**Robotic pool cleaner: product brief**

**Who and why**
- Pool-equipment brands sell our cleaners under their own names to hotels and owners of larger pools. They want a corded robot that drives itself over floor and walls, scrubs, and filters out sand and leaves.
- They reopen our price every year and expect spare parts. Mid-priced: cost matters, but so do returns.

**Volume**
- 10,000 a year.

**Performance**
- Travels at about 13 m/min and turns on the spot.
- Filters about 300 L/min with a clean filter.
- Holds 1 kg of debris, and drops none when it stops.
- Climbs walls.

**Size and handling**
- At most 550 x 500 x 330 mm, and 14 kg dry without cable.
- One person lifts it out by one grip while it is full of water: 250 N.
- Drains within 15 s of leaving the water.
- Filter emptied and pump cleared without tools.

**Must work with**
- Our isolated poolside supply: 29 V DC, 6.9 A, 200 W.
- Our floating cable: three cores (plus, minus, data), and a lanyard with a hook up to 8 mm thick. A 100 N tug must not load the electrical connection.

**Environment and safety**
- Chlorinated or salt water, sun, pools to 3 m deep. Electrics to IP68.
- A 12 mm test finger must not reach the pump's moving parts.

**Branding**
- Each brand gets its own accent colour without a change to the main body, and a label of at least 25 x 45 mm, seen from above.

**Open**
- Materials, processes and suppliers.

**Design reasoning**

**What the water asks for**

The supply sets the budget: 29 V x 6.9 A = 200 W for pumping and driving together. The lift sets the structure. At 250 N the robot weighs 25.5 kg, so about 13 kg of that is water on its way out. Climbing sets the weight: the robot may be only slightly heavier than the water it displaces, or the pump's thrust cannot hold it on a wall.

**One vertical pump, with the dirt below it**

I put the pump on the centre line, drawing up through the belly and blowing out of the top, so that its reaction presses the robot on whatever surface it drives on. The filter could sit after the pump, but then all the sand would pass the blades. So the bag lies under the pump.

The propeller is 57 mm across with 96 mm pitch, on a 2,800 rpm motor. Less hub and blade thickness, it sweeps about 590 L/min, which leaves 49 % for slip at 300. Through the outlet's open 1,850 mm² 5 L/s leaves at about 2.7 m/s, so the thrust is 5 kg/s x 2.7 m/s, or 13.5 N. I allow 0.05 bar for inlets, bag and screen, 0.004 bar for the outlet's rings, and 0.037 bar for the jet: 0.005 m³/s x 9,100 Pa = 45.5 W. At an assumed 50 % efficiency that takes 91 W, or 0.31 N m, against the motor's 0.32 N m.

The pitch is steep for the sake of this pressure. The blades run at 6.1 m/s on average, so 49 % of slip gives 1,000 x 6.1² x 0.49 x 0.5 = 9,100 Pa. With 76 mm pitch the slip would be 35 %, and the pressure only 6,500 Pa.

The bag has about 0.15 m² of felt, so water crosses it at some 33 mm/s. Two lobes on wire hoops rise beside the motor box and use room that is otherwise lost. A slotted screen keeps the felt off the box. Water enters through two 120 x 28 mm inlets at 0.74 m/s. Each has a gate that the flow opens and a light spring shuts, so that debris stays in when the pump stops.

**Driving four rollers from two shafts**

One drive motor would save 1.4 kg, but could not turn the robot on the spot. So each side has its own 45 rpm gear motor and two 108 mm rollers with sponge sleeves. An 18-tooth pulley drives 21-tooth ones: 45 x 18/21 = 38.6 rpm, or 13.1 m/min.

The drive shaft lies 195 mm from each axle. The pulleys' radii cover only 62 mm of that, so gears would need a train of idlers running in sandy water. A toothed track does it in one piece. Run straight to the rollers, it would wrap the drive pulley by 53°, under three teeth. Two idlers pressing on its back raise that to 128°, over six teeth. They turn on eccentric bushes, which also take up slack.

At 6 N m peak the track pulls 6 / 0.0287 = 209 N. An aramid tape on the pitch line carries this, with TPU moulded round it. The pull acts 33 mm outside the step where the shaft becomes 10 mm thick: 209 x 33 / 98 mm³ = 70 MPa, or 88 MPa with the twist, against a yield of about 205 for annealed 316. In fatigue, where the step's sharp corner counts, traction brings only a tenth of that. A 6901 bearing just inside that step takes the load.

Traction needs far less. With 24 N pressing on the floor and a friction of 1, each motor supplies about 0.6 N m of its rated 4. I keep these motors for their slow output; in torque they are oversized.

**Keeping three motors dry**

Three separate cans would each need a sealed cable entry, and the control board a fourth housing. I use one box of glass-filled PBT with one gasketed lid and one cable entry. The drive motors lie end to end, with the pump motor upright between them. Each motor is screwed in the dry to an aluminium plate. An anodised aluminium cap clamps the plate and carries an O-ring and a greased twin-lip seal. No cap screw enters the box. Plate and cap also carry heat to the pool: the pump loses 36 W, and at an estimated 0.3 K/W that is 11 K.

The box's O-ring is squeezed from 3 to 2.3 mm, 23 %. At 3 m the water presses on each long wall with 0.03 MPa x 298 x 94 = 840 N, so these walls have ribs.

The control board lies on the box's lid. The pump's plug has four poles and the drives' have two, so pump and drive cannot be swapped. Swapping the two drives steers the robot wrongly but damages nothing.

**Handles that float**

The robot should stay upright in mid-water, so lift belongs high up. Two fat handles, one at each end, are filled with closed-cell foam and need no seal. More foam sits beside the motor box and in the rollers. I estimate about 12.2 L displaced and 0.2 to 0.45 kg left in water.

The grip stands 53 mm outboard of its feet, so a lift puts 125 N and 125 x 0.053 = 6.6 N m on each. A bare 3.5 mm shell is a poor anchor for that. Two ribs beside each foot lead the load into the hump, and a third ties them to the nearest screw boss. M6 screws pull on square nuts shut between the handle's halves. From the shell the load passes through four screws to the chassis. With moments taken about the far pair, the near two carry 250 x 265 / 180 / 2 = 184 N each.

**Making 10,000**

At this volume most pieces are injection moulded: ASA where the sun reaches, ABS for chassis and bottom lid, acetal for wheels and the rollers' bushes, PP for screen and bag frame. That asks for even walls, draft, and screw bosses that draw with the tool. Roller tubes are sawn from 75 mm PVC pipe, and axles are half-inch 316 bar. The motor caps are forged, then turned for the bearing and seal. Motors, seals, bearings and connectors are bought.

The accent colour sits in two small trim panels, so a new brand needs only another colour in one small mould, and its own label.

**Putting it together, and getting back in**

The motor unit is closed and leak-tested before it goes into the chassis. The right-hand rollers and track are stacked on their side plate and go in as one; the left side follows. The idlers go in last on each side and tighten the track. The shell comes with handles, cable fitting and lead already on it. The lead runs in one bow to the motor box, and no cable crosses a moving joint. A welded eye beside the fitting takes the lanyard.

For the owner, two quarter-turn latches free the bottom lid with its bag, and the outlet turns off by hand to bare the propeller.

**Check against the brief**

- Size: met. 490 mm over the side bosses, 452 over the rollers, 293 over the handles.
- Mass: met, 12.5 kg against 14.
- Supply: met at work, with 4.4 + 2 x 0.3 + 0.1 = 5.1 A against 6.9 A. All motors at rating take 4.5 + 2 x 1.1 = 6.7 A, and the electronics under 0.1 A: too thin a margin for the motors' spread, so these currents must be measured. Peaks rely on throttling the pump in time; to be tested.
- Speed: 13.1 m/min at full sleeve diameter; to be tested with the sponge squeezed. Turning on the spot, by driving the sides in opposite directions: to be tested. The axles are 344 mm apart and the sleeves' middles only 174, so the rollers skid sideways and the turn is slow.
- Flow of 300 L/min: to be tested; it rests on the assumed efficiency, which blades this steep may not reach, and leaves the pump motor only 3 % in hand. If it falls short, propeller and pump motor must be resized.
- Debris: the bag holds about 3 L, of which 1 kg of sand fills some 0.6; whether 1 kg of wet leaves fits has to be measured. The gates shut by spring. Retention to be tested.
- Walls: to be tested, above all with a full bag, which passes less water. With little in the bag, 13.5 N of thrust faces at most 4.4 N of weight. A kilogram of sand adds 6 N in water, which makes 10.4 N. A jet of 2.1 m/s would press with 5 x 2.1 = 10.5 N and leave the full robot nothing in hand; at 2.7 m/s and a friction of 1 it holds. Thrust goes with the square of the flow, so it holds down to 300 x √(10.4 / 13.5) = 263 L/min.
- Lift: to be tested. I estimate 22 MPa in the ribbed shell; the screw bosses need pull tests.
- Draining: to be tested. Sixteen slots behind rubber flaps give 2,900 mm², about 2.4 L/s at 100 mm head, so 13 L needs at least 5.4 s, and longer as the level falls. With the robot level, about 0.8 L lies below the slots, most of it inside the wall that takes the bag. Hung from one grip, the robot tilts and spills that share, but water then collects in its lowest corner; unless the lid's seam lets it out in time, slots are needed there too.
- No tools for filter and pump: met.
- Cable tug: the eye's legs see 144 MPa at 100 N, under the 205 of annealed 316, and its 10 x 16 mm opening takes the 8 mm hook. The lanyard must be shorter than the cable's slack; to be tested.
- IP68 at 3 m: to be tested. The shaft seals are rated for 1 bar against 0.3.
- Chlorine, salt and sun: not shown. ASA suits the sun, but acetal and NBR need soaking in chlorinated water, and it has to be worked out whether the anodised caps last beside stainless screws in salt water.
- Test finger: met with the outlet on, missed with it off. Vanes alone would leave round gaps of 11.2 mm, and a small child's finger, taken as 5.6 mm, would pass. Three rings across the vanes leave 4.7 mm. Nothing stops the pump when the outlet is off, so the supply must be switched off first. Before release, taking the outlet off must itself stop the pump. It has to be worked out how the sealed motor box can sense the outlet, which sits some 50 mm above it, beside a motor with magnets of its own.
- Branding: met, with a 31 x 52 mm label on the crown.
- Cost: not costed.
- Returns and spares: the life of brushes, seals and sponges isn't shown. An endurance run must settle it, and with it the list of spares.

One change needed before release is not yet in the model: the means to stop the pump when the outlet comes off.

Two weak spots remain. The centre of lift is only about 3 mm above the centre of mass by my estimate, so righting is gentle. An estimate can be out by more than that: it must be measured, and foam moved higher if need be. And the sponge ends 80 mm inside each flank, so a strip along a wall waits for a pass straight at that wall, and in a square corner even this stops a roller's radius, 54 mm, short. The brands have still to be asked whether they accept this.

design.py (build123d, millimetres) builds the pieces and their assembly, and ends with product, the parts list, where each made piece names the folder of its shop programs. Its other words: bodies: what moves as one, the first standing still; joins: how the copies of a body hold; joints: a tree, each at 0 in the pose drawn; after: joints that move first; holds_by: the pair that keeps a setting, or hand, or load; lifted: off the floor for this move; stops: copies that meet at the end of a range; couples: gears, screws, belts and cables; followers: pushed along until they touch; rolls: how it runs on the floor; springs: their two ends; cables: drawn only; order: each copy with the way it comes from, and how far; show: about six seconds of the product at work; comes_out: pulls right out; along: threaded on before the wire is fixed; limbs: a latch, tab or flap that bends as part of its piece; yearly: how many are made in a year; spec: the ratings, loads, sizes and flows of such a product; drives: what moves each axis; tools: tool points with their payload. Part 1 of 3:

FILE: design.py
import functools
import math

from build123d import *


# Mouldings and their screws
WALL, RIB = 3, 2
DRAFT, PIN_DRAFT = 1, 0.6
BOSS_D, PILOT_D, CLEAR_D = 9, 3.3, 4.6  # for 4.2 mm (No. 8) thread-forming screws
MID_BOSS_D, MID_PILOT_D, MID_CLEAR_D = 8, 2.8, 3.9  # for 3.5 mm screws
SMALL_BOSS_D, SMALL_PILOT_D, SMALL_CLEAR_D = 6.5, 2.3, 3.3  # for 2.9 mm screws
WELL_D, POST_SOCKET = 9.4, 2  # bore of a screw well at its floor; how far a post plugs into a well's foot
SLIP = 0.3  # play between mouldings that plug together

# Shell: an arch with an oval hump
ARCH_R, ARCH_Z, RIM_Z, SHELL_X, SHELL_WALL = 192, 29, 146, 181, 3.5
CROWN_R, CROWN_TOP, CROWN_X, CROWN_DROP = 175, 241, 135, 6
SKIRT = {155: (290, 140, 110, 75), 245: (116, 97, 54, 57)}  # height: the oval's half length and half width, and its fullness along x and y
HUMP_BLEND = 10
PAD_D, PAD_Z, PAD_SLOPE = 88, 244, 35  # the outlet's seat
DUCT_D, DUCT_Z = 60, 224  # round the propeller
RECESS_X, RECESS_D, RECESS_TOP = -127, 68, 246
FITTING_X, FITTING_Z, FITTING_LEAN, FITTING_SEAT_D = -122, 222, 30, 57
EYE_X, EYE_Z, EYE_PLATE, EYE_PLATE_T, EYE_SCREWS = -70, 240.5, (31, 35), 1.9, (21, 25)
EYE_WIRE, EYE_R, EYE_HIGH, EYE_HOLE_D, EYE_PLATE_R = 4, 7, 22, 4.1, 3
LABEL_X, LABEL, LABEL_T, LABEL_CORNER_R = 86, (31, 52), 0.2, 2
TRIM_CORNERS = [(94, 61), (101, 72), (88, 89)]
TRIM_CURVE = [(78, 103), (62, 111.5), (33, 116.5), (0, 118)]
TRIM_T, TRIM_SUNK, TRIM_GAP = 2, 1, 0.3
PLATEAU_Y, PLATEAU_RISE, PLATEAU_LEAN = 64, 8, 26  # the panel's raised field: where it starts, its angle to the panel, and the panel's own
PLATEAU = {-9: [(136, -12), (96, 38), (0, 62)], 6: [(83, -12), (48, 21), (0, 27)]}  # height: its bevelled outline, along x and down the panel
TRIM_SCREW_X, TRIM_SCREW_Y, TRIM_SCREW_Z = 55, 86, 203
SHELL_SCREW_X, SHELL_SCREW_Y, SHELL_SCREW_Z = 156, 90, 176

# Handles
LEG_X, FOOT_Y, HANDLE_LEAN = 131, 122, 32
FOOT_Z = ARCH_Z + math.sqrt(ARCH_R**2 - FOOT_Y**2)
HANDLE_D, HANDLE_HIGH, ELBOW_R, HANDLE_WALL = 61, 100, 44, 2.5
GRIP_D, GRIP_X, SHOULDER_X = 39, 52, 66
FOOT_HIGH, SEAM_RISE = 38, 0.2
HANDLE_SCREWS = [(75, HANDLE_HIGH), (LEG_X, 62)]  # across the handle and up its legs
WELL_PAST = 12  # how far their wells reach past the seam
DRAIN_D, DRAIN_HIGH, FOOT_WEB = 6, 1, (6.5, 9)
SPIGOT_D, SPIGOT_END, NECK_D, NECK_TOP, NECK_END = 54, 28, 20, 12, 1
FOOT_FLOOR, FLOOR_D, NECK_SCREW_D = 4.4, 22, 6.6
LEG_RIBS = [(LEG_X - 15, 22, 70), (LEG_X + 15, 26, 30)]  # under the shell, beside each leg's washer: x, depth along the leg, y of the inner end
LEG_RIB_T, TIE_RIB_Z = 1.4, 179  # their edge; the lower edge of the rib that ties them to the shell's screw boss
NUT_AF, NUT_T, NUT_Z = 10, 5, 5  # square nut DIN 557 M6, shut in between a handle's halves

# Outlet and its bayonet
OUTLET_D, OUTLET_HIGH, OUTLET_WALL, OUTLET_FLANGE_D, OUTLET_FLANGE_HIGH = 65, 26, 2.2, 84, 6
VANES, VANE_T, VANE_FOOT, OUTLET_EYE_D, RINGS, RING_HIGH = 12, 1.4, 9, 14, 3, 8
HOOKS, HEEL_R, HOOK_T, HOOK_TOE, HOOK_W = 3, 36.6, 1.7, 2.2, 10
BAYONET_TURN, DETENT, DETENT_D = 25, 0.3, 5

# Side covers and side plates: points are (y, z)
FACE_R, FACE_X, FACE_Z, COVER_EDGE_R = 390, 236, 60, 4.5
COVER_EDGE = [(50, 32), (51, 100), (58, 112), (120, 92), (156, 152), (156, 230)]
COVER_RIBS = [((0, 211), (0, 116)), ((56, 199), (36, 117)), ((101, 180), (73, 124))]
RIDGE_SUNK, RIDGE_RADII = 3, (2.5, 4.7, 4.6, 4.2, 2.5)
COVER_VENTS, VENT_D = [(0, 104), (59, 149), (80, 198), (140, 150)], 4
COVER_SCREW, TONGUE_SCREW_Z = (80, 166), 67
COVER_LINE_R, COVER_LINE_W, COVER_LINE_DEEP = 184, 1.6, 0.6  # the groove inside the arched edge
PLATE_IN, PLATE_OUT, PLATE_STEP, STEP_Y = 211, 237, 229, 53
ARM_R, ARM_TOP, ARM_NOSE_R, ARM_EDGE_R = 27, (56, 99), 23, 6
PLATE_SCREWS, KNOB_D, KNOB_X = [(72, 82), (121, 69)], 15, 245

# Rollers
AXLE_Y, ROLLER_D, SLEEVE_IN, SLEEVE_OUT, SLEEVE_EDGE_R = 172, 108, 9, 165, 3
AXLE_Z = ROLLER_D / 2
AXLE_D, AXLE_END, AXLE_CHAMFER, RUN_PLAY = 12.7, 226, 0.8, 0.25  # half-inch bright bar
TUBE_D, TUBE_WALL, TUBE_SPIGOT = 75, 3, 9  # 75 mm PVC pipe
SLEEVE_BORE, ROLLER_FLOAT = 71, (70, 20)
KEY_W, KEY_LONG, NOTCH_W, NOTCH_DEEP = 4.5, 8, 4.76, 8.5  # the notch is a 3/16 inch cutter wide
BUSH_D, BUSH_LONG, BUSH_FLANGE_D, BUSH_FLANGE_T, BUSH_KEY, HUB_D = 16, 8, 21, 1.5, (2.4, 3), 22
WASHER_T, END_PLAY, PENNY_T = 2, 0.6, 1.2
SPOKES, FLOOD_D, FLOOD_R = 6, 7, 23  # ribs, and the holes through which a roller floods and drains
DIVIDER_T, DIVIDER_R, DIVIDER_HUB, DIVIDER_RIM = 4, 29, 6, (15, 2.4)
DIVIDER_SCREW = (134, 114)

# Track drive
TRACK_IN, TRACK_OUT, TRACK_PLAY, PITCH = 181, 204, 0.5, 10
TRACK_TEETH, TRACK_GRIP = 97, 0.05  # the idlers draw it tight on every wheel
CORD_W, CORD_T = 18, 0.8  # aramid tape on the pitch line: it stretches 0.2 % under the 209 N of a stalled drive
TRACK_LAND, TRACK_BACK, TOOTH_HIGH, TREAD_HIGH = CORD_T / 2, 1.8, 2.5, 2.2
TOOTH_W, TREAD_W = (4.6, 2.8), (5, 3.6)  # at the root, at the tip
GROOVE_W, GROOVE_DEEP = (6, 3.8), 3  # in the pulleys
ROLLER_TEETH, INNER_FLANGE_D, OUTER_FLANGE_D = 21, 82, 73
FLANGE_SCREWS, FLANGE_SCREW_R = 3, 19
DRIVE_TEETH, DRIVE_Z = 18, 146
IDLER_Y, IDLER_Z, IDLER_D, IDLER_FLANGE_D = 65, 133, 40, 52
IDLER_POST_D, IDLER_BUSH_D, IDLER_BUSH_FLANGE = 12.6, 21, (26, 2.5)  # the post is a hexagon, so much across its corners
BUSH_CORES = (3.4, 7.1, 32)  # holes that even out its thick side: diameter, radius, angle
THROW, THROW_TURN = 2, 45  # of the idlers' eccentric bushes: a sixth of a turn takes up 1.3 of track

# Chassis
SIDE_IN, SIDE_OUT, BELLY_Z, DECK_Z = 170, 174, 16, 90
END_IN, END_OUT, FLARE_Z, FLARE_TOP = 105.5, 109.8, 96, (150, 140)
SHELF_X, SHELF_Y, SHAFT_SLOT, POST_END, CHEEK = 138, 64, 12, 190, [(105, 44), (127, 62), (131, 121), (105, 121)]
POST_GUSSET, IDLER_GUSSET, SEAT_GUSSET = 12, 16, 26
TONGUE_W, TONGUE_T, SHAFT_GAP = 22, 1.8, 0.6  # the shell's tongues over the shaft slots
PORT_Y, PORT_Z, PORT_SLOT, PORT_PITCH, PORT_SLOTS = 45, 46, (7, 26), 10, 4  # drain ports
VALVE, VALVE_T, VALVE_HEM, STUD_D, STUD_AT = (45, 42), 1.2, (8, 2), 5, (14, 21)  # their flaps

# Motor unit
BOX_X, BOX_Y, BOX_R, BOX_WALL, BOX_Z, BOX_TOP = 149, 48, 12, 4, 96, 190
FLANGE_X, FLANGE_Y, LID_SCREW_X, LID_SCREW_Y = 157, 62, (30, 86, 142), 56
END_SCREW_X, END_LUG_X, END_BOSS_HIGH = 157, 162, 11  # a lid screw in the middle of each end keeps the seal squeezed there
END_CORE = (151, 153.5, 4)  # the pocket that cores out its boss, outside the seal: from x, to x, width
EAR_X, EAR_Y, EAR_W, BOX_LID_Z, BOX_LID_RIBS = 151, 70, 14, 80, (-40, -75, -110)
GASKET_D, GASKET_GROOVE = 3, (4, 2.3)  # O-ring groove, 23 % squeeze
MOUTH_D, MOUTH_X, MOUTH_Z, LEDGE_D = 66, 162, 204, 61
MOTOR_PLATE_D, MOTOR_PLATE_T, PLATE_BORE, PLATE_NOTCH, NOTCH_R = 65.2, 3.04, 26.3, (3.6, 2.4), 0.6
CAP_D, CAP_T, CAP_SPIGOT, CAP_PCD, CAP_BOSS_D = 89, 4, 14, 80, 28
CAP_DRAW, HEAD_POCKET = 0.4, (9, 3.6)  # gap under its flange, so that it clamps the motor plate; room for the motor screws' heads
CAP_RING, GROOVE_ROOT, GROOVE_WIDE, GROOVE_AT = (62, 2.5), 62.1, 3.3, 6  # O-ring 62 x 2.5 and its groove
SEAL_D, SEAL_W = 19, 7  # twin-lip seals in DIN 3760 sizes
BEARING_BORE, BEARING_D, BEARING_W, INNER_RING_D, SHAFT_ROOT_D = 12, 24, 6, 15.8, 14  # ball bearing 6901, and its shoulder on the shafts
BEARING_FLOAT = 0.3  # room beyond its outer ring: the motor's own bearings locate the shaft, and the cap seats on the plate
MOTOR_D, PILOT_BOSS, MOTOR_PCD, MOTOR_THREAD, MOTOR_CLEAR_D = 60, (26, 5), 41, 4, 4.5
GEARBOX_LONG, DRIVE_CAN, PUMP_CAN, TAG_Y = 44, 60, 90, 18
DRIVE_SHAFT_D, DRIVE_FLATS, FLATS_FROM, DRIVE_END, DRIVE_HUB_D = 10, 7, 177, 201, 16
DRIVE_PRESS = 0.04  # the pulley's bore is so much under the shaft
PUMP_SHAFT_D, PUMP_FLAT, FLAT_RAMP = 8, 7, 25  # the flats run out at this angle, to spare the seals' lips
DRIVE_FACE, PUMP_FACE = MOUTH_X - CAP_SPIGOT, MOUTH_Z - CAP_SPIGOT
PROP_D, PROP_Z, PROP_HIGH, PROP_HUB_D, PROP_PITCH, BLADES, BLADE_SPAN, BLADE_T = 57, 219, 24, 14, 96, 3, 76, 2.8
SOCKET_AT, SOCKET_D, SOCKET_TAIL, MATE_D = (122, 30), 16, 12, 12  # M12 power connector
CORD_D, CORD_Z, CORD_NOSE, PLUG_TURN = 15, 20, 24, 165  # the plug is slim enough to pass the fitting's hole and nut
CLIP_AT, CLIP_Z, CLIP_T, CLIP_W, CLIP_REACH, CLIP_TURN = (-28, 66), 207, 1.2, 10, 12, -90
CABLE_D, WIRE_D = 8, 2.2
BOARD, BOARD_R, BOARD_X, BOARD_Z, BOARD_T, BOARD_HOLES = (100, 74), 4, 88, 92, 1.6, (90, 64)
HEADERS = {"J1": (8, 29, 3), "J2": (-26, 29, 2), "J3": (-26, -29, 4), "J4": (-6, -29, 2)}  # x, y, poles; JST VH
HEADER_PITCH, HEADER_HIGH, PLUG_HIGH = 3.96, 9.7, 16.5
FLOAT, FLOAT_STEM, FLOAT_PEG, FLOAT_BORE = (100, 20, 84), (24, 11, 121.5), 13, 7.2

# Filter
SCREEN_X, SCREEN_Y, SCREEN_Z, SCREEN_WING, SCREEN_T, SCREEN_SCREW_X = 132, 50, 70, 19, 2.5, 120
SLOT, SLOT_PITCH, SLOTS, SCREEN_RESTS = (9, 14), (14, 19), (16, 5), (-56, 0, 56)
LID_X, LID_Y, LID_PLAY, GUIDE_AT, GUIDE_HIGH = 175, 110, 0.7, (150, 75), 9  # the lid laps the chassis' whole edge; guides centre it
HEM_X, HEM_Y, HEM_R, HEM_Z, HEM_WALL = 122, 100, 1.5, 35, 3.2  # the wall that takes the bag
FRAME_T, FRAME_FLANGE, HEM_SQUEEZE = 2.4, 2, 0.25  # the bag's frame, and how far it presses the felt on the wall's foot
BARB_X, BARB_LONG, BARB_Z, BARB_DEEP = 80, 24, 22.5, 1.6
LID_RIB_Y, LID_RIB_PITCH, LID_RIB_HIGH = 22, 60, 7
INLET, INLET_X, INLET_Y, INLET_Z = (120, 28), -36, 62, 36
GATE_T, GATE_LAP, GATE_OPEN, GATE_TAIL, KNUCKLE_D, KNUCKLE_LONG = 2, 4, 60, 8, 6.4, 13
HINGE_Y, HINGE_Z, HINGE_PIN_D, HINGE_PIN_LONG, LUG_T = 84, INLET_Z + GATE_T / 2, 3, 16, 4
COIL_D, COIL_WIRE, COILS, COIL_AT, COIL_WINDOW, COIL_LEGS = 4.2, 0.4, 8, 59, (4.6, 7.2), (6, 10)  # the gates' springs
LATCH_X, LATCH_Z, LATCH_T, LATCH_R, LATCH_LONG, LATCH_POST_D = 150, 25, 3, 9, 25, 8.2
LATCH_RIB, FINGER_ROOM, LATCH_STOP_D = (8, 19, 2.4), 16, 4
CLICK_ARM, CLICK_ANGLES, CLICK_D, CLICK_DEEP = (11, 13.6), (118, 135, 203), 3, 1  # the latch's detent: the arm's radii; its root and nose
WAVE_D, WAVE_BORE, WAVE_T, WAVE_GAP = 15.6, 12.8, 0.2, 0.9  # wave spring washer for a 625 bearing, 20 N
HOOP_X, HOOP_Y, HOOP_Z, HOOP_WIRE, HOOP_R = 110, 89.5, 140, 4, 18
HOOP_SOCKET, HOOP_SPRING = 3.95, 4  # the legs are bent so many degrees too far, and bind in their sockets whatever the fit
BAG_T, BAG_Z, SADDLE_Y, SADDLE_Z, FOLD_R = 1, 23.5, 52, 66, 10

SIDE = Plane.YZ.location  # pieces that are drawn from the side: their x, y, z are the robot's y, z, x
HALVES = [Rot(0, 0, 0), Rot(0, 0, 180)]
SIGNS = (1, -1)


def slope(degrees):
    return math.tan(math.radians(degrees))


def peg(d, z0, z1, draft=0, at=(0, 0), on=Plane.XY):
    """A round body or hole: d across at z0, narrowing by its draft toward z1."""
    base, high = Plane((*at, z0), z_dir=(0, 0, z1 - z0)), abs(z1 - z0)
    return on.location * (Solid.make_cone(d / 2, d / 2 - high * slope(draft), high, base) if draft else Solid.make_cylinder(d / 2, high, base))


def pilot(d, mouth, end, at=(0, 0), on=Plane.XY):
    """The drafted hole for a thread-forming screw."""
    return peg(d + 0.15, mouth, end, PIN_DRAFT, at, on)


def prism(points, z0, z1, draft=0, on=Plane.XY):
    """A polygon, given anticlockwise at z0, that narrows by its draft toward z1."""
    shrink, top = abs(z1 - z0) * slope(draft), []
    for a, b, c in zip(points[-1:] + points, points, points[1:] + points[:1]):
        m, n = (Vector(p[1] - q[1], q[0] - p[0]).normalized() for p, q in ((a, b), (b, c)))
        top.append(Vector(*b, z1) + (m + n) * (shrink / (1 + m.dot(n))))
    low = [Vector(*p, z0) for p in points]
    sides = [[low[k - 1], low[k], top[k], top[k - 1]] for k in range(len(low))]
    return on.location * Solid(Shell([Face(Wire.make_polygon(loop)) for loop in [low, top, *sides]])).fix()


def block(x0, x1, y0, y1, z0, z1, draft=0, on=Plane.XY):
    """A rib, lug or window: that size at z0, narrowing by its draft toward z1."""
    (x0, x1), (y0, y1) = sorted((x0, x1)), sorted((y0, y1))
    return prism([(x0, y0), (x1, y0), (x1, y1), (x0, y1)], z0, z1, draft, on)


def slab(half_x, half_y, r, z0, z1, draft=0, at=(0, 0)):
    """A rounded rectangle at z0 that narrows by its draft toward z1."""
    outlines = []
    for z, less in ((z0, 0), (z1, abs(z1 - z0) * slope(draft))):
        outline = Wire.make_rect(2 * (half_x - less), 2 * (half_y - less))
        outlines.append(Pos(*at, z) * outline.fillet_2d(r - less, outline.vertices()))
    return Solid.make_loft(outlines, ruled=True)


def turned(points, on=Plane.XY, arc=360):
    """A body of revolution about z from its (radius, z) outline."""
    return on.location * Solid.revolve(Face(Wire.make_polygon([(r, 0, z) for r, z in dict.fromkeys(points)])), arc, Axis.Z)


def both(points):
    """Points and their mirror images across the first axis' zero."""
    return points + [(-a, b) for a, b in points[::-1] if a]


def corners(x, y):
    return [(x, y), (-x, y), (-x, -y), (x, -y)]


def circle_points(r, count, start=0):
    return [(r * math.cos(a), r * math.sin(a)) for a in (math.radians(start + 360 * k / count) for k in range(count))]


def cut(shapes):
    add(shapes, mode=Mode.SUBTRACT)


def edges_at(shape, z):
    return [e for e in shape.edges() if abs(e.bounding_box().min.Z - z) < 1e-3 and e.bounding_box().size.Z < 1e-3]


# ---------------------------------------------------------------- shell and what stands on it
def arch(inward, half_x):
    return peg(2 * (ARCH_R - inward), -half_x, half_x, at=(0, ARCH_Z), on=Plane.YZ)


@functools.cache
def crown(inward):
    """The hump's top: a barrel that lies along x."""
    half, rings = SHELL_X - 4, []
    for x in (-half, 0, half):
        r = CROWN_R - inward - CROWN_DROP * (x / CROWN_X) ** 2
        rings.append(Wire.make_circle(r, Plane((x, 0, CROWN_TOP - CROWN_R), x_dir=(0, 0, -1), z_dir=(1, 0, 0))))
    return Solid.make_loft(rings)


def skirt(inward):
    """The hump's sloping flank."""
    less, ovals = 0.74 * inward, []
    for z, (a, b, full_x, full_y) in SKIRT.items():
        quarter = [(a - less, 0), (a - less, full_y - less / 2), (full_x - less / 2, b - less), (0, b - less)]
        ovals.append(Wire([Edge.make_bezier(*[Vector(i * x, j * y, z - less) for x, y in quarter[::i * j]]) for i, j in corners(1, 1)]))
    return Solid.make_loft(ovals, ruled=True)


def hump(inward):
    return crown(inward).intersect(skirt(inward)).solids()[0]


@functools.cache
def hull(inward):
    """Arch and hump as one body, so far under the shell's skin."""
    past = 2 * bool(inward)
    body = arch(inward, SHELL_X + past).fuse(hump(inward)).split(Plane.XY.offset(RIM_Z - past)).solids()[0]
    creases = [e for e in body.edges() if e.geom_type == GeomType.BSPLINE and min(e.bounding_box().size) > 5]
    return body if inward else body.fillet(HUMP_BLEND, creases)


def leg_plane(x, side=1):
    """Along a handle's leg, from where its axis leaves the arch."""
    lean = math.radians(HANDLE_LEAN)
    return Plane((x, side * FOOT_Y, FOOT_Z), x_dir=(side, 0, 0), z_dir=(0, side * math.sin(lean), math.cos(lean)))


LEGS = [leg_plane(x * LEG_X, side) for side in SIGNS for x in SIGNS]
FITTING = Plane((FITTING_X, 0, FITTING_Z), x_dir=(0, 1, 0), z_dir=(-slope(FITTING_LEAN), 0, 1))


def recess(outward):
    """The pocket of the cable fitting, with a leaning floor."""
    floor = Wire.make_circle(FITTING_SEAT_D / 2 + outward, FITTING.offset(-outward))
    mouth = Wire.make_circle(RECESS_D / 2 + outward, Plane((RECESS_X, 0, RECESS_TOP), x_dir=(0, 1, 0)))
    return Solid.make_loft([floor, mouth], ruled=True)


def trim_outline(gap, side=1):
    """The trim panel seen from above, as a column."""
    middle = (TRIM_CORNERS[0][1] + TRIM_CURVE[-1][1]) / 2
    grow = lambda x, y: (x * (1 + gap / TRIM_CORNERS[1][0]), side * (middle + (y - middle) * (1 + gap / (middle - TRIM_CORNERS[0][1]))), RIM_Z + 20)
    straight = [grow(*p) for p in TRIM_CORNERS[::-1] + [(-x, y) for x, y in TRIM_CORNERS]]
    curve = Edge.make_spline([grow(*p) for p in both(TRIM_CORNERS[-1:] + TRIM_CURVE)])
    return Solid.extrude(Face(Wire([*Wire.make_polygon(straight, close=False).edges(), curve])), (0, 0, 80))


def bayonet_slot(angle):
    """A hook enters at the wide end and turns into the narrow one, past a detent, the way that the jet swirls."""
    half, corner, inner = math.degrees((HOOK_W / 2 + 0.8) / HEEL_R), math.hypot(HEEL_R, HOOK_W / 2) - 0.1, HEEL_R - HOOK_T - 1
    ring = lambda r: [(inner, PAD_Z - WALL - 1), (r, PAD_Z - WALL - 1), (r + 0.1, PAD_Z + 1), (inner - 0.1, PAD_Z + 1)]
    narrow = Rot(0, 0, angle - BAYONET_TURN) * turned(ring(corner + SLIP), arc=BAYONET_TURN + half)
    wide = Rot(0, 0, angle - BAYONET_TURN - half) * turned(ring(corner + HOOK_TOE + 0.5), arc=2 * half)
    detent = peg(DETENT_D, PAD_Z - WALL, PAD_Z + 1, 8, circle_points(corner - DETENT + DETENT_D / 2, 1, angle - half - 1)[0])
    return narrow.fuse(wide).cut(detent)


HOOK_ANGLES = [260 + 360 * k / HOOKS for k in range(HOOKS)]
EYE_HOLES = [(EYE_X + x, y) for x, y in corners(EYE_SCREWS[0] / 2, EYE_SCREWS[1] / 2)]


TRIM_SCREWS, SHELL_SCREWS = corners(TRIM_SCREW_X, TRIM_SCREW_Y), corners(SHELL_SCREW_X, SHELL_SCREW_Y)


def pads(inward):
    """The flat seats of the outlet and of the eye plate."""
    return [peg(PAD_D - 4 * inward / WALL, PAD_Z - inward, PAD_Z - 14 - inward, -PAD_SLOPE),
            slab(EYE_PLATE[0] / 2 + 0.5 - 0.4 * inward, EYE_PLATE[1] / 2 + 0.5 - 0.4 * inward, 3.5, EYE_Z - inward, EYE_Z - 4 - inward, -20, (EYE_X, 0))]


def leg_ribs():
    """They lead a handle's pull and moment from each foot into the hump and the nearest screw boss."""
    half = LEG_RIB_T / 2
    webs = [block(-half, half, -ARCH_R, HANDLE_D, -deep, FOOT_HIGH, -DRAFT, leg_plane(x)).intersect(block(0, SHELL_X, end, ARCH_R, RIM_Z + 1, CROWN_TOP, -DRAFT)).solids()[0]
            for x, deep, end in LEG_RIBS]
    tie = block(LEG_RIBS[0][0], SHELL_SCREW_X - PILOT_D, SHELL_SCREW_Y - half, SHELL_SCREW_Y + half, TIE_RIB_Z, CROWN_TOP, -PIN_DRAFT)
    ribs = [rib.intersect(hull(SHELL_WALL / 2)).solids()[0] for rib in webs + [tie]]
    return [turn * shape for rib in ribs for shape in (rib, rib.mirror(Plane.YZ)) for turn in HALVES]


def make_shell(drilled=True):
    wall_x = SIDE_IN + (DRIVE_Z - DECK_Z) * slope(PIN_DRAFT) - 0.1
    tongue = block(wall_x - TONGUE_T, wall_x, -TONGUE_W / 2, TONGUE_W / 2, DRIVE_Z, ARCH_Z + ARCH_R - 2, -PIN_DRAFT)
    tongue = tongue.cut(peg(DRIVE_SHAFT_D + 2 * SHAFT_GAP, SIDE_IN - 5, SIDE_OUT, at=(0, DRIVE_Z - 0.3), on=Plane.YZ))
    # under the skin: the duct round the propeller, the pocket's wall, bosses, and tongues that cover the chassis' shaft slots
    inside = [peg(DUCT_D + 6, PAD_Z - 1, DUCT_Z, DRAFT), recess(WALL).intersect(hull(SHELL_WALL / 2)).solids()[0]]
    inside += [peg(MID_BOSS_D + 5.4, TRIM_SCREW_Z - WALL, CROWN_TOP, -DRAFT, at).intersect(crown(2)).solids()[0] for at in TRIM_SCREWS]
    inside += [peg(SMALL_BOSS_D, EYE_Z - 13, EYE_Z - 2.5, -PIN_DRAFT, at) for at in EYE_HOLES]
    inside += [peg(BOSS_D, SHELL_SCREW_Z, CROWN_TOP, -PIN_DRAFT, at).intersect(arch(2, SHELL_X)).solids()[0] for at in SHELL_SCREWS]
    inside += [half * tongue for half in HALVES] + [peg(BOSS_D, CLIP_Z, CROWN_TOP, -PIN_DRAFT, CLIP_AT).intersect(crown(2)).solids()[0]]
    seat, under, flank = NECK_END - 0.1, NECK_END - FOOT_FLOOR, -HANDLE_LEAN - 4  # flat floors for the handles' necks and their washers
    inside += [peg(FLOOR_D + 2, seat, seat - FOOT_FLOOR, flank, on=leg).cut(arch(SHELL_WALL / 2, SHELL_X)) for leg in LEGS]
    inside += [peg(FLOOR_D, under, under + 2, flank, on=leg) for leg in LEGS]
    holes = [turned([(0, PAD_Z), (DUCT_D / 2, PAD_Z), (DUCT_D / 2 + 0.2, DUCT_Z + 1), (DUCT_D / 2 + 1.2, DUCT_Z), (0, DUCT_Z)]), recess(0)]
    holes += [bayonet_slot(angle) for angle in HOOK_ANGLES]
    holes += [turned([(0, TRIM_SCREW_Z - 4), (MID_CLEAR_D / 2, TRIM_SCREW_Z - 4), (MID_CLEAR_D / 2, TRIM_SCREW_Z), (MID_BOSS_D / 2 + 0.2, TRIM_SCREW_Z),
                      (MID_BOSS_D / 2 + 0.9, CROWN_TOP), (0, CROWN_TOP)], Plane((*at, 0))) for at in TRIM_SCREWS]
    holes += [pilot(SMALL_PILOT_D, EYE_Z, EYE_Z - 13, at) for at in EYE_HOLES] + [pilot(PILOT_D, SHELL_SCREW_Z, SHELL_SCREW_Z + 17, at) for at in SHELL_SCREWS]
    holes += [peg(FLOOR_D, under, -9, flank, on=leg) for leg in LEGS] + [peg(NECK_SCREW_D, -9, NECK_END, on=leg) for leg in LEGS if drilled]
    holes += [pilot(PILOT_D, CLIP_Z, CLIP_Z + 15, CLIP_AT)]
    with BuildPart() as shell:
        add(hull(0))
        add(pads(0))
        cut([hull(SHELL_WALL), *pads(WALL), *[trim_outline(TRIM_GAP, side).cut(crown(TRIM_SUNK)) for side in SIGNS]])
        add(inside)
        cut(holes)
        add(leg_ribs())
        with BuildSketch(Plane.XY.offset(FITTING_Z - 12)):  # the fitting's leaning hole is cored straight down
            with Locations((FITTING_X + WALL / 4, 0)):
                Ellipse(12, 12.8)
        extrude(amount=24, mode=Mode.SUBTRACT)
    return shell.part


def plateau(inward):
    """The trim panel's raised field, so far under its skin: a wedge with bevelled ends and front."""
    start = (0, PLATEAU_Y, CROWN_TOP - CROWN_R + math.sqrt(CROWN_R**2 - PLATEAU_Y**2))
    on, outlines = Plane(start, x_dir=(1, 0, 0), z_dir=(0, slope(PLATEAU_LEAN), 1)), []
    for high, (back, corner, front) in PLATEAU.items():
        right, left = ([on.from_local_coords((s * x, y, high - inward)) for x, y in (back, corner, front)] for s in SIGNS)
        outlines.append(Wire([*Wire.make_polygon([left[1], left[0], *right[:2]], close=False).edges(), Edge.make_three_point_arc(right[1], right[2], left[1])]))
    top = crown(TRIM_SUNK - TRIM_T + inward).rotate(Axis(start, (1, 0, 0)), PLATEAU_RISE)
    return top.intersect(Solid.make_loft(outlines, ruled=True)).solids()[0]


@functools.cache
def trim_body(inward):
    return crown(TRIM_SUNK - TRIM_T + inward).fuse(plateau(inward))


def make_trim():
    with BuildPart() as trim:
        add(trim_outline(0).intersect(trim_body(0)).solids())
        cut(trim_body(TRIM_T))
        for x in (TRIM_SCREW_X, -TRIM_SCREW_X):
            add(peg(MID_BOSS_D, TRIM_SCREW_Z, CROWN_TOP, -PIN_DRAFT, (x, TRIM_SCREW_Y)).intersect(trim_body(TRIM_T / 2)).solids())
            cut(pilot(MID_PILOT_D, TRIM_SCREW_Z, TRIM_SCREW_Z + 17, (x, TRIM_SCREW_Y)))
    return trim.part


def saddle():
    """The arch as a handle's foot meets it."""
    return leg_plane(0).location.inverse() * arch(0, SHELL_X)


DRAIN = Plane((0, 0, DRAIN_HIGH), z_dir=(0, 1, 0))


def make_handle_foot():
    """Its bore and its web ring the handle's two halves."""
    r, bore, eye, lean, (under, over) = HANDLE_D / 2, SPIGOT_D / 2 + 0.15, (NECK_D + SLIP) / 2, slope(PIN_DRAFT), FOOT_WEB
    top = [(r, FOOT_HIGH + SEAM_RISE), (bore + 0.7, FOOT_HIGH + SEAM_RISE / 4), (bore + 0.1, FOOT_HIGH - 0.6), (bore - (SPIGOT_END - over) * lean, over)]
    web = [(eye + 0.8, over), (eye, over - 0.8), (eye, under), (bore, under), (bore + (under + 10) * lean, -10)]
    with BuildPart() as foot:
        add(turned([(r + (FOOT_HIGH + 10) * lean, -10), *top, *web]))
        cut([saddle(), peg(DRAIN_D, bore - 1, r + 1, -DRAFT, on=DRAIN)])
    return foot.part


@functools.cache
def handle_body(inward):
    """The handle, so far under its skin: a grip, two elbows, and legs that end in a spigot, a cone and a solid neck."""
    r, bend_z, bend_x, step = HANDLE_D / 2 - inward, HANDLE_HIGH - ELBOW_R, LEG_X - ELBOW_R, 0.35 * inward
    grip, spigot, neck = GRIP_D / 2 - inward, SPIGOT_D / 2 - inward, NECK_D / 2
    half = [(grip, GRIP_X + step), (r, SHOULDER_X + step), (r, bend_x)]
    bar = turned([(0, -bend_x), *[(a, -b) for a, b in half[::-1]], *half, (0, bend_x)], Plane.YZ.shift_origin((0, 0, HANDLE_HIGH)))
    bar = bar.fillet(4, [e for e in bar.edges().filter_by(GeomType.CIRCLE) if abs(e.arc_center.X) < bend_x - 1])
    cone_top = SPIGOT_END + 0.4 * inward
    end = [(0, NECK_TOP + inward - 1), (neck - 0.4 * inward, NECK_TOP + inward)] if inward else [(0, NECK_END), (neck, NECK_END + 0.2), (neck, NECK_TOP)]
    leg = turned([*end, (spigot, cone_top), (spigot, FOOT_HIGH + inward / 2), (r, FOOT_HIGH + SEAM_RISE + 1.5 * inward), (r, bend_z), (0, bend_z)])
    leg, parts = leg.fillet(6 - inward, edges_at(leg, cone_top)), []
    for side in SIGNS:
        on = Plane((side * LEG_X, 0, 0))
        parts.append(on.location * leg)
        parts.append(Solid.revolve(Face(Wire.make_circle(r, on.offset(bend_z))), 90, Axis((side * bend_x, 0, bend_z), (0, -side, 0))))
    return bar.fuse(*parts)


HANDLE_JOINS = [Plane((x, -WELL_PAST, z), z_dir=(0, 1, 0)) for x, z in both(HANDLE_SCREWS)]  # where screws draw the halves together
HANDLE_SEAT = POST_SOCKET + WALL


def handle_half(side):
    """A shell on one side of the seam, with half of each nut's pocket and bolt hole."""
    corner = (NUT_AF + SLIP) / math.sqrt(2)
    on = Plane((0, 0, NUT_Z), x_dir=(1, 0, 0), z_dir=(0, side, 0))
    pocket = block(-corner - 1, corner + 1, 0, -side * (NUT_T + SLIP), 0, corner, PIN_DRAFT, on)
    pocket = pocket.intersect(prism(circle_points(corner, 4), 0, NECK_TOP)).solids()[0]
    with BuildPart() as half:
        add(handle_body(0).intersect(block(-200, 200, 0, side * HANDLE_D, -10, 200)).solids())
        cut(handle_body(HANDLE_WALL))
        cut([Pos(s * LEG_X, 0) * shape for s in SIGNS for shape in (pocket, peg(NECK_SCREW_D, 0, NECK_TOP + 5))])
    return half.part


def make_handle():
    """The half that faces the outlet."""
    with BuildPart() as handle:
        add(handle_half(-1))
        for on in HANDLE_JOINS:
            add(peg(BOSS_D, POST_SOCKET, -HANDLE_D, -PIN_DRAFT, on=on).intersect(handle_body(HANDLE_WALL / 2)).solids())
            cut(pilot(PILOT_D, POST_SOCKET, WELL_PAST + 4 - HANDLE_D / 2, on=on))
    return handle.part


def make_handle_back():
    """The half that faces outward and down, with four screw wells."""
    bore = [(0, 0), (BOSS_D / 2 + 0.6, 0), (BOSS_D / 2 + 0.15, POST_SOCKET), (CLEAR_D / 2, POST_SOCKET), (CLEAR_D / 2, HANDLE_SEAT), (WELL_D / 2, HANDLE_SEAT),
            (WELL_D / 2 + HANDLE_D * slope(PIN_DRAFT), HANDLE_D), (0, HANDLE_D)]
    with BuildPart() as back:
        add(handle_half(1))
        for on in HANDLE_JOINS:
            add(peg(WELL_D + 3.6, 0, HANDLE_D, -PIN_DRAFT, on=on).intersect(handle_body(HANDLE_WALL / 2)).solids())
            cut(turned(bore, on))
    return back.part


def make_handle_float():
    """It fills the handle, whose lift so needs no seal."""
    with BuildPart() as foam:
        add(handle_body(HANDLE_WALL + SLIP))
        cut([peg(WELL_D + 4.6, 0, side * HANDLE_D, -DRAFT, on=on.offset(WELL_PAST)) for on in HANDLE_JOINS for side in SIGNS])
    return foam.part


def make_handle_nut():
    with BuildPart() as nut:
        with BuildSketch():
            RegularPolygon(NUT_AF / 2, 4, major_radius=False)
            Circle(3, mode=Mode.SUBTRACT)
        extrude(amount=NUT_T)
    return nut.part


TOE_Z = -WALL - 0.2


def hook_window():
    """The opening over a hook's toe."""
    return block(HEEL_R - 0.15, HEEL_R + HOOK_TOE + 0.2, -HOOK_W / 2 - 0.2, HOOK_W / 2 + 0.2, TOE_Z, OUTLET_FLANGE_HIGH + 1, -PIN_DRAFT)


def make_outlet():
    plate_z, ring_z = OUTLET_FLANGE_HIGH - OUTLET_WALL, OUTLET_HIGH - RING_HIGH
    step = (OUTLET_D / 2 - OUTLET_WALL - OUTLET_HIGH * slope(DRAFT) - OUTLET_EYE_D / 2 + VANE_T) / (RINGS + 1)
    with BuildPart() as outlet:
        add(peg(OUTLET_FLANGE_D, 0, OUTLET_FLANGE_HIGH, DRAFT))
        fillet(edges_at(outlet.part, OUTLET_FLANGE_HIGH), 2)
        cut(peg(OUTLET_FLANGE_D - 2 * OUTLET_WALL, 0, plate_z, DRAFT))
        add([peg(OUTLET_D, plate_z, OUTLET_HIGH, DRAFT), peg(OUTLET_D, plate_z, 0, DRAFT)])
        cut(peg(OUTLET_D - 2 * OUTLET_WALL, 0, OUTLET_HIGH, DRAFT))
        add(peg(OUTLET_EYE_D, OUTLET_HIGH, VANE_FOOT, PIN_DRAFT))
        with PolarLocations(0, VANES):  # the vanes take the swirl out of the jet
            add(block(OUTLET_EYE_D / 2 - 1, OUTLET_D / 2 - 1.4, -VANE_T / 2, VANE_T / 2, OUTLET_HIGH, VANE_FOOT, PIN_DRAFT))
        for r in [OUTLET_EYE_D / 2 + k * step for k in range(1, RINGS + 1)]:  # the rings keep a child's fingers out, and speed up the jet
            add(peg(2 * r, OUTLET_HIGH, ring_z, PIN_DRAFT).cut(peg(2 * (r - VANE_T), OUTLET_HIGH, ring_z, -PIN_DRAFT)))
        cut(peg(OUTLET_EYE_D - 4, VANE_FOOT, OUTLET_HIGH - OUTLET_WALL, PIN_DRAFT))
        with PolarLocations(0, HOOKS, HOOK_ANGLES[0]):
            add(block(HEEL_R - HOOK_T - 0.15, HEEL_R, -HOOK_W / 2, HOOK_W / 2, plate_z + 0.5, TOE_Z - HOOK_TOE, PIN_DRAFT))
            add(block(HEEL_R - 1, HEEL_R + HOOK_TOE, 1 - HOOK_W / 2, HOOK_W / 2 - 1, TOE_Z, TOE_Z - HOOK_TOE))
            cut(hook_window())
    return outlet.part


def make_eye_plate():
    with BuildPart() as plate:
        with BuildSketch():
            RectangleRounded(*EYE_PLATE, EYE_PLATE_R)
            with GridLocations(*EYE_SCREWS, 2, 2):
                Circle(SMALL_CLEAR_D / 2, mode=Mode.SUBTRACT)
            with GridLocations(0, 2 * EYE_R, 1, 2):
                Circle(EYE_HOLE_D / 2, mode=Mode.SUBTRACT)
        extrude(amount=EYE_PLATE_T)
    return plate.part


def staple(half, high, r, wire):
    """Wire bent to a U in the xz plane, with its ends down on z = 0."""
    with BuildPart() as bent:
        with BuildLine(Plane.XZ) as path:
            Line((-half, 0), (-half, high - r))
            CenterArc((r - half, high - r), r, 180, -90)
            if half > r:
                Line((r - half, high), (half - r, high))
            CenterArc((half - r, high - r), r, 90, -90)
            Line((half, high - r), (half, 0))
        with BuildSketch(Plane.XY.shift_origin((-half, 0, 0))):
            Circle(wire / 2)
        sweep(path=path.wire())
    return bent.part


def make_eye():
    return staple(EYE_R, EYE_HIGH - EYE_WIRE / 2, EYE_R, EYE_WIRE)


LABEL_DROP = CROWN_DROP * (LABEL_X / CROWN_X) ** 2
LABEL_R, LABEL_TILT = CROWN_R - LABEL_DROP, math.degrees(math.atan(2 * LABEL_DROP / LABEL_X))


def make_label():
    with BuildPart() as label:
        add(peg(2 * (LABEL_R + LABEL_T), -LABEL[0], LABEL[0], at=(0, -LABEL_R), on=Plane.YZ))
        cut(peg(2 * LABEL_R, -LABEL[0], LABEL[0], at=(0, -LABEL_R), on=Plane.YZ))
        add(slab(LABEL[0] / 2, LABEL[1] / 2, LABEL_CORNER_R, -10, 10), mode=Mode.INTERSECT)
    return label.part


def make_cable_fitting():
    """Sealed three-pole inlet for the floating cable; M25 x 1.5 thread and a potted lead behind."""
    with BuildPart() as fitting:
        with BuildSketch():
            RegularPolygon(23, 6, major_radius=False)
        extrude(amount=10)
        add(turned([(0, 0), (27, 0), (27, 7.5), (23, 10), (0, 10)]), mode=Mode.INTERSECT)
        add(turned([(0, -12), (12, -12), (12.5, -11.5), (12.5, 0), (19, 0), (19, 17), (17.5, 21), (14, 24), (13, 37), (12, 38), (0, 38)]))
        add([peg(38.8, z, z + 1) for z in (12, 14.5)])  # grip rings
        cut([peg(19, 38, 12, 2), peg(CABLE_D, -12, -6)])
        add([peg(2.4, 11, 20, at=at) for at in circle_points(4.5, 3)])
    return fitting.part


def make_fitting_nut():
    with BuildPart() as nut:
        with BuildSketch():
            RegularPolygon(16, 6, major_radius=False)
            Circle(12.5, mode=Mode.SUBTRACT)
        extrude(amount=6)
    return nut.part


# ---------------------------------------------------------------- side covers and side plates, drawn from the side
def face_x(z):
    """Where the side cover's curved face lies at height z."""
    return FACE_X - FACE_R + math.sqrt(FACE_R**2 - (z - FACE_Z) ** 2)


@functools.cache
def cover_body(inward):
    band = peg(2 * (ARCH_R - inward), SHELL_X - bool(inward), FACE_X + 5, DRAFT, (0, ARCH_Z))
    face = peg(2 * (FACE_R - inward), -220, 220, at=(FACE_Z, FACE_X - FACE_R), on=Plane.YZ)
    body = band.intersect(face).solids()[0].intersect(block(-200, 200, ARCH_Z - 5, 300, 0, 300)).solids()[0]
    return body.fillet(COVER_EDGE_R - inward, body.edges().filter_by(GeomType.BSPLINE))


def ridge(top, foot):
    """One of the fanned ribs: a spindle that lies mostly sunk in the face."""
    rings, way = [], Vector(*foot) - Vector(*top)
    for r, share in zip(RIDGE_RADII, (0, 0.14, 0.4, 0.7, 1)):
        y, z, _ = Vector(*top) + way * share
        rings.append(Wire.make_circle(r, Plane((y, z, face_x(z) - RIDGE_SUNK), x_dir=(0, 0, -1), z_dir=way)))
    return Solid.make_loft(rings)


def screw_well(at, mouth):
    """A deep tube that plugs on to a post of the chassis, and its bore down to the screw's seat."""
    tube = peg(WELL_D + 4.4, POST_END - POST_SOCKET, mouth, -PIN_DRAFT, at)
    foot, seat = POST_END - POST_SOCKET, POST_END + WALL
    bore = turned([(0, foot), (BOSS_D / 2 + 0.6, foot), (BOSS_D / 2 + 0.15, POST_END), (CLEAR_D / 2, POST_END), (CLEAR_D / 2, seat), (WELL_D / 2, seat),
                   (WELL_D / 2 + 60 * slope(PIN_DRAFT), seat + 60), (0, seat + 60)], Plane((*at, 0)))
    return tube, bore


def cover_line():
    """The groove that follows the arched edge."""
    flare, low = 30 * slope(DRAFT), face_x(ARCH_Z + COVER_LINE_R) - 2
    ring = [(COVER_LINE_R - COVER_LINE_W / 2, low), (COVER_LINE_R + COVER_LINE_W / 2, low), (COVER_LINE_R + COVER_LINE_W / 2 + flare, low + 30),
            (COVER_LINE_R - COVER_LINE_W / 2 - flare, low + 30)]
    floor = peg(2 * (FACE_R - COVER_LINE_DEEP), -220, 220, at=(FACE_Z, FACE_X - FACE_R), on=Plane.YZ)
    return (Pos(0, ARCH_Z) * Rot(0, 0, 45) * turned(ring, arc=90)).cut(floor)


def make_side_cover():
    with BuildPart() as cover:
        add(cover_body(0))
        add([ridge((side * top[0], top[1]), (side * foot[0], foot[1])) for top, foot in COVER_RIBS for side in SIGNS[:1 + bool(top[0])]])
        cut(cover_body(WALL))
        add(prism(both(COVER_EDGE), SHELL_X - 1, FACE_X + 5, PIN_DRAFT), mode=Mode.INTERSECT)
        cut(cover_line())
        for at in both([COVER_SCREW]):
            tube, bore = screw_well(at, FACE_X)
            add(tube.intersect(cover_body(WALL / 2)).solids())
            cut(bore)
        cut([peg(VENT_D, FACE_X + 1, SHELL_X + 14, PIN_DRAFT, at) for at in both(COVER_VENTS)])
        add(peg(WELL_D + 4, PLATE_STEP, FACE_X - 1, -3, (0, TONGUE_SCREW_Z)))
        cut([peg(WELL_D - 0.8, PLATE_STEP + WALL, FACE_X + 1, -3, (0, TONGUE_SCREW_Z)), peg(CLEAR_D, PLATE_STEP, FACE_X, at=(0, TONGUE_SCREW_Z))])
    return cover.part


@functools.cache
def plate_body(inward):
    r, tip, top = ARM_R - inward, AXLE_Y + ARM_R - inward, (ARM_TOP[0], ARM_TOP[1] - inward)
    rise = math.atan2(top[1] - AXLE_Z, AXLE_Y - top[0]) - math.asin(r / math.dist(top, (AXLE_Y, AXLE_Z)))
    shoulder, foot, out = (AXLE_Y + r * math.sin(rise), AXLE_Z + r * math.cos(rise)), (AXLE_Y, AXLE_Z - r), PLATE_OUT - inward
    with BuildPart() as body:
        with BuildSketch(Plane.XY.offset(PLATE_IN - bool(inward))):
            with BuildLine() as outline:
                Polyline((0, foot[1]), foot)
                ThreePointArc(foot, (tip, AXLE_Z), shoulder)
                Polyline(shoulder, top, (0, top[1]))
                mirror(about=Plane.YZ)
            make_face()
            fillet([v for v in vertices() if abs(abs(v.X) - top[0]) < 0.01], 40)
        extrude(amount=40, taper=DRAFT)
        with BuildSketch(Plane.XZ) as plan:  # the arms' tips are round from above
            with Locations((0, out - 30)):
                RectangleRounded(2 * tip + 1, 60, ARM_NOSE_R + 5 - inward)
        extrude(amount=120, both=True, mode=Mode.INTERSECT)
        outside = [f for f in body.faces() if f.normal_at().Z > 0.3]
        fillet([e for f in outside for e in f.edges() if sum(e in g.edges() for g in outside) == 1 and e.center().Z > PLATE_IN + 3], ARM_EDGE_R - inward)
    return body.part


def plate_step(inward):
    """Room for the side cover's tongue."""
    return block(-STEP_Y - inward, STEP_Y + inward, 0, 120, PLATE_STEP - inward, KNOB_X, -3)


def make_side_plate():
    mid = plate_body(WALL / 2)
    with BuildPart() as plate:
        add(plate_body(0).cut(plate_step(0)))
        cut(plate_body(WALL).cut(plate_step(WALL)))
        for at in both(PLATE_SCREWS):
            tube, bore = screw_well(at, PLATE_OUT - 1)
            add([tube, turned([(0, PLATE_OUT - 1), (KNOB_D / 2 + 2, PLATE_OUT - 1), (KNOB_D / 2, PLATE_OUT + 2), (KNOB_D / 2 - 0.2, KNOB_X - 1),
                               (KNOB_D / 2 - 1, KNOB_X), (0, KNOB_X)], Plane((*at, 0)))])
            cut(bore)
        for at in both([(AXLE_Y, AXLE_Z)]):  # blind sockets of the axles
            add(peg(AXLE_D + 7.5, PLATE_IN - 1, PLATE_OUT, -PIN_DRAFT, at).intersect(mid.fuse(peg(30, PLATE_IN - 1, PLATE_IN + 5, at=at))).solids())
            r = (AXLE_D + RUN_PLAY) / 2
            cut(turned([(0, PLATE_IN - 1), (r + 0.7, PLATE_IN - 1), (r + 0.1, PLATE_IN), (r - 0.05, AXLE_END + 0.3), (r - 1.5, AXLE_END + 0.3),
                        (r - 1.6, PLATE_OUT - 4.5), (0, PLATE_OUT - 4.5)], Plane((*at, 0))))
        add(peg(BOSS_D, PLATE_STEP - 14, PLATE_STEP - 1, -PIN_DRAFT, (0, TONGUE_SCREW_Z)))
        cut(pilot(PILOT_D, PLATE_STEP, PLATE_STEP - 14, (0, TONGUE_SCREW_Z)))
    return plate.part


# ---------------------------------------------------------------- rollers and tracks; z is the robot's x
def pitch_r(teeth):
    return teeth * PITCH / (2 * math.pi)


TEETH_IN, TEETH_OUT = TRACK_IN - TRACK_PLAY, TRACK_OUT + TRACK_PLAY
WEB_IN, TUBE_IN = TEETH_IN - WALL, SLEEVE_IN + WALL
TUBE_BORE = TUBE_D - 2 * TUBE_WALL
INNER_WASHER, OUTER_WASHER = DIVIDER_HUB / 2, PLATE_IN - 1 - WASHER_T
CAP_HUB, PULLEY_HUB = INNER_WASHER + WASHER_T + END_PLAY + BUSH_FLANGE_T, OUTER_WASHER - END_PLAY - BUSH_FLANGE_T

DRIVE_RUN, ROLLER_RUN, IDLER_RUN = (r - TRACK_GRIP for r in (pitch_r(DRIVE_TEETH), pitch_r(ROLLER_TEETH), IDLER_D / 2 + TRACK_BACK + TREAD_HIGH))
# the wheels that a track passes, clockwise from the top: centre, and radius of the pitch line (negative: on its back)
WHEELS = [((0, DRIVE_Z), DRIVE_RUN), ((IDLER_Y, IDLER_Z), -IDLER_RUN), ((AXLE_Y, AXLE_Z), ROLLER_RUN), ((-AXLE_Y, AXLE_Z), ROLLER_RUN),
          ((-IDLER_Y, IDLER_Z), -IDLER_RUN)]


def track_runs():
    """For each wheel: the outward direction where the track meets it, the length wrapped, and the straight run after it."""
    leaves, straights = [], []
    for (a, r), (b, s) in zip(WHEELS, WHEELS[1:] + WHEELS[:1]):
        leaves.append(math.atan2(b[1] - a[1], b[0] - a[0]) + math.acos((r - s) / math.dist(a, b)))
        straights.append(math.sqrt(math.dist(a, b) ** 2 - (r - s) ** 2))
    meets = leaves[-1:] + leaves[:-1]
    return [(m, abs(r) * (math.copysign(1, r) * (m - l) % math.tau), run) for (_, r), m, l, run in zip(WHEELS, meets, leaves, straights)]


RUNS = track_runs()
TRACK_LONG = sum(wrap + run for _, wrap, run in RUNS)
TRACK_PITCH = TRACK_LONG / TRACK_TEETH


def on_track(s, h):
    """The point s along the track from the top of the drive pulley, h outside the pitch line."""
    s = (s + RUNS[0][1] / 2) % TRACK_LONG
    for ((y, z), r), (meet, wrap, run) in zip(WHEELS, RUNS):
        if s <= wrap + run + 1e-9:
            a, past = meet - min(s, wrap) / r, max(s - wrap, 0)
            return y + (r + h) * math.cos(a) + past * math.sin(a), z + (r + h) * math.sin(a) - past * math.cos(a)
        s -= wrap + run


def groove_angle(y):
    """How a roller pulley stands, so that a groove takes the track's tooth."""
    a, b = max((on_track(k * TRACK_PITCH, 0) for k in range(TRACK_TEETH)), key=lambda p: p[0] * y)
    return math.degrees(math.atan2(b - AXLE_Z, a - y))


def toothed_side(*flank):
    """Teeth all round the track, from the (width, height) steps of a flank."""
    edges, (root, level) = [], flank[0]
    for k in range(TRACK_TEETH):
        s = k * TRACK_PITCH
        tooth = [on_track(s + side * wide / 2, h) for side in (-1, 1) for wide, h in flank[::-side]]
        land = [Vector(*p) for p in (tooth[-1], on_track(s + TRACK_PITCH / 2, level), on_track(s + TRACK_PITCH - root / 2, level))]
        bent = ((land[0] + land[2]) / 2 - land[1]).length > 0.02
        edges += [*(Edge.make_line(a, b) for a, b in zip(tooth, tooth[1:])), Edge.make_three_point_arc(*land) if bent else Edge.make_line(land[0], land[2])]
    return Wire(edges)


def track_line(h):
    """The loop that runs h outside the pitch line."""
    edges, s = [], -RUNS[0][1] / 2
    for _, wrap, run in RUNS:
        edges += [Edge.make_three_point_arc(*[on_track(s + wrap * k / 2, h) for k in range(3)]), Edge.make_line(on_track(s + wrap, h), on_track(s + wrap + run, h))]
        s += wrap + run
    return Wire(edges)


def make_track_cord():
    """In the mould it lies on the core between the teeth, and the melt goes through its weave."""
    with BuildPart() as cord:
        extrude(Pos(0, 0, (TRACK_IN + TRACK_OUT - CORD_W) / 2) * Face(track_line(CORD_T / 2), [track_line(-CORD_T / 2)]), amount=CORD_W, dir=(0, 0, 1))
    return cord.part


def make_track():
    treads = toothed_side((TREAD_W[0], TRACK_BACK), (TREAD_W[1], TRACK_BACK + TREAD_HIGH))
    teeth = toothed_side((TOOTH_W[0], 0.1 - TRACK_LAND), (TOOTH_W[0] + 0.1, -TRACK_LAND - 0.5), (TOOTH_W[1], -TRACK_LAND - TOOTH_HIGH))
    with BuildPart() as track:
        extrude(Pos(0, 0, TRACK_IN) * Face(treads, [teeth]), amount=TRACK_OUT - TRACK_IN, dir=(0, 0, 1))
        cut(make_track_cord())
    return track.part


def toothed_rim(teeth):
    """A pulley's drum, with draft on its teeth and in its bore."""
    r = pitch_r(teeth) - TRACK_LAND - 0.05
    groove = [(r - GROOVE_DEEP, -GROOVE_W[1] / 2), (r + GROOVE_DEEP, GROOVE_W[1] / 2 - GROOVE_W[0]), (r + GROOVE_DEEP, GROOVE_W[0] - GROOVE_W[1] / 2),
              (r - GROOVE_DEEP, GROOVE_W[1] / 2)]
    grooves = [Rot(0, 0, 360 * k / teeth) * prism(groove, TEETH_IN, TEETH_OUT, -PIN_DRAFT) for k in range(teeth)]
    return peg(2 * r, TEETH_IN, TEETH_OUT, PIN_DRAFT).cut(*grooves, peg(2 * (r - GROOVE_DEEP - 2.2), TEETH_IN, TEETH_OUT, -PIN_DRAFT))


def bush_seat(mouth, way, end):
    """A hub's bore, with a lead-in and a slot for the bush's keys."""
    r, (wide, long) = BUSH_D / 2, BUSH_KEY
    bore = turned([(0, mouth), (r + 0.5, mouth), (r, mouth + way * 0.5), (r - abs(end - mouth) * slope(PIN_DRAFT), end), (0, end)])
    return [bore, block(-HUB_D / 2 - 1, HUB_D / 2 + 1, -(wide + SLIP) / 2, (wide + SLIP) / 2, mouth, mouth + way * (long + SLIP), DRAFT)]


def spigot(z0, way):
    """A ring that plugs into the roller tube, and two keys that lie in the tube's notches."""
    r, z1 = (TUBE_BORE - SLIP) / 2, z0 + way * TUBE_SPIGOT
    keys = [half * block(r - 1.5, TUBE_D / 2, -KEY_W / 2, KEY_W / 2, z0, z0 + way * KEY_LONG, PIN_DRAFT) for half in HALVES]
    return [turned([(r - 2.8, z0), (r, z0), (r - 0.1, z1 - way), (r - 0.7, z1), (r - 2.5, z1)]), *keys]


FLANGE_HOLES = circle_points(FLANGE_SCREW_R, FLANGE_SCREWS)


def make_roller_pulley():
    with BuildPart() as pulley:
        add(peg(INNER_FLANGE_D, WEB_IN, TEETH_IN))
        chamfer(edges_at(pulley.part, TEETH_IN), 1.2)
        add([toothed_rim(ROLLER_TEETH), *spigot(WEB_IN, -1), peg(HUB_D, PULLEY_HUB, TEETH_IN, -PIN_DRAFT)])
        with PolarLocations(0, FLANGE_SCREWS):
            add(block(HUB_D / 2 - 1, pitch_r(ROLLER_TEETH) - 4.6, -RIB / 2, RIB / 2, TEETH_IN, TEETH_OUT - 4, PIN_DRAFT))
        add([peg(SMALL_BOSS_D, TEETH_OUT, TEETH_IN, -PIN_DRAFT, at) for at in FLANGE_HOLES])
        cut([pilot(SMALL_PILOT_D, TEETH_OUT, TEETH_OUT - 12, at) for at in FLANGE_HOLES])
        cut([peg(3.4, WEB_IN, TEETH_OUT - 14, 1.5, at) for at in FLANGE_HOLES])
        with PolarLocations(FLANGE_SCREW_R, FLANGE_SCREWS, 180 / FLANGE_SCREWS):
            cut(peg(FLOOD_D, WEB_IN, TEETH_IN))
        cut(bush_seat(PULLEY_HUB, -1, WEB_IN))
    return pulley.part


def make_pulley_flange():
    with BuildPart() as flange:
        add(peg(OUTER_FLANGE_D, TEETH_OUT, TEETH_OUT + WALL))
        fillet(edges_at(flange.part, TEETH_OUT + WALL), 2)
        cut(peg(HUB_D + 3, TEETH_OUT, TEETH_OUT + WALL))
        cut([peg(SMALL_CLEAR_D, TEETH_OUT, TEETH_OUT + WALL, at=at) for at in FLANGE_HOLES])
        r = pitch_r(ROLLER_TEETH) - TRACK_LAND - GROOVE_DEEP - 2.2
        add(turned([(r - 2, TEETH_OUT), (r, TEETH_OUT), (r - 0.4, TEETH_OUT - 2.5), (r - 1.8, TEETH_OUT - 2.5)]))  # pilot
    return flange.part


def make_roller_cap():
    hub_end = TUBE_IN + TUBE_SPIGOT
    with BuildPart() as cap:
        add([peg(TUBE_D, SLEEVE_IN, TUBE_IN), *spigot(TUBE_IN, 1), peg(HUB_D + 0.4, TUBE_IN, hub_end, PIN_DRAFT), peg(HUB_D, CAP_HUB, SLEEVE_IN, -5)])
        with PolarLocations(0, SPOKES):
            add(block(HUB_D / 2 - 1, TUBE_BORE / 2 - 2, -RIB / 2, RIB / 2, TUBE_IN, hub_end - 3, PIN_DRAFT))
        with PolarLocations(FLOOD_R, SPOKES, 180 / SPOKES):
            cut(peg(FLOOD_D, SLEEVE_IN, TUBE_IN))
        cut(bush_seat(CAP_HUB, 1, hub_end))
    return cap.part


def make_roller_tube():
    with BuildPart() as tube:
        with BuildSketch(Plane.XY.offset(TUBE_IN)):
            Circle(TUBE_D / 2)
            Circle(TUBE_BORE / 2, mode=Mode.SUBTRACT)
        extrude(amount=WEB_IN - TUBE_IN)
        cut([block(-TUBE_D, TUBE_D, -NOTCH_W / 2, NOTCH_W / 2, end, end + way * NOTCH_DEEP) for end, way in ((TUBE_IN, 1), (WEB_IN, -1))])
    return tube.part


def make_sleeve():
    with BuildPart() as sleeve:
        add(peg(ROLLER_D, SLEEVE_IN, SLEEVE_OUT))
        fillet(sleeve.edges().filter_by(GeomType.CIRCLE), SLEEVE_EDGE_R)
        cut(peg(SLEEVE_BORE, SLEEVE_IN, SLEEVE_OUT))  # stretched over the tube
    return sleeve.part


def make_roller_float():
    with BuildPart() as foam:
        add(peg(ROLLER_FLOAT[0], TUBE_IN + TUBE_SPIGOT + SLIP, WEB_IN - TUBE_SPIGOT - SLIP))
        cut(peg(ROLLER_FLOAT[1], TUBE_IN, WEB_IN))
    return foam.part
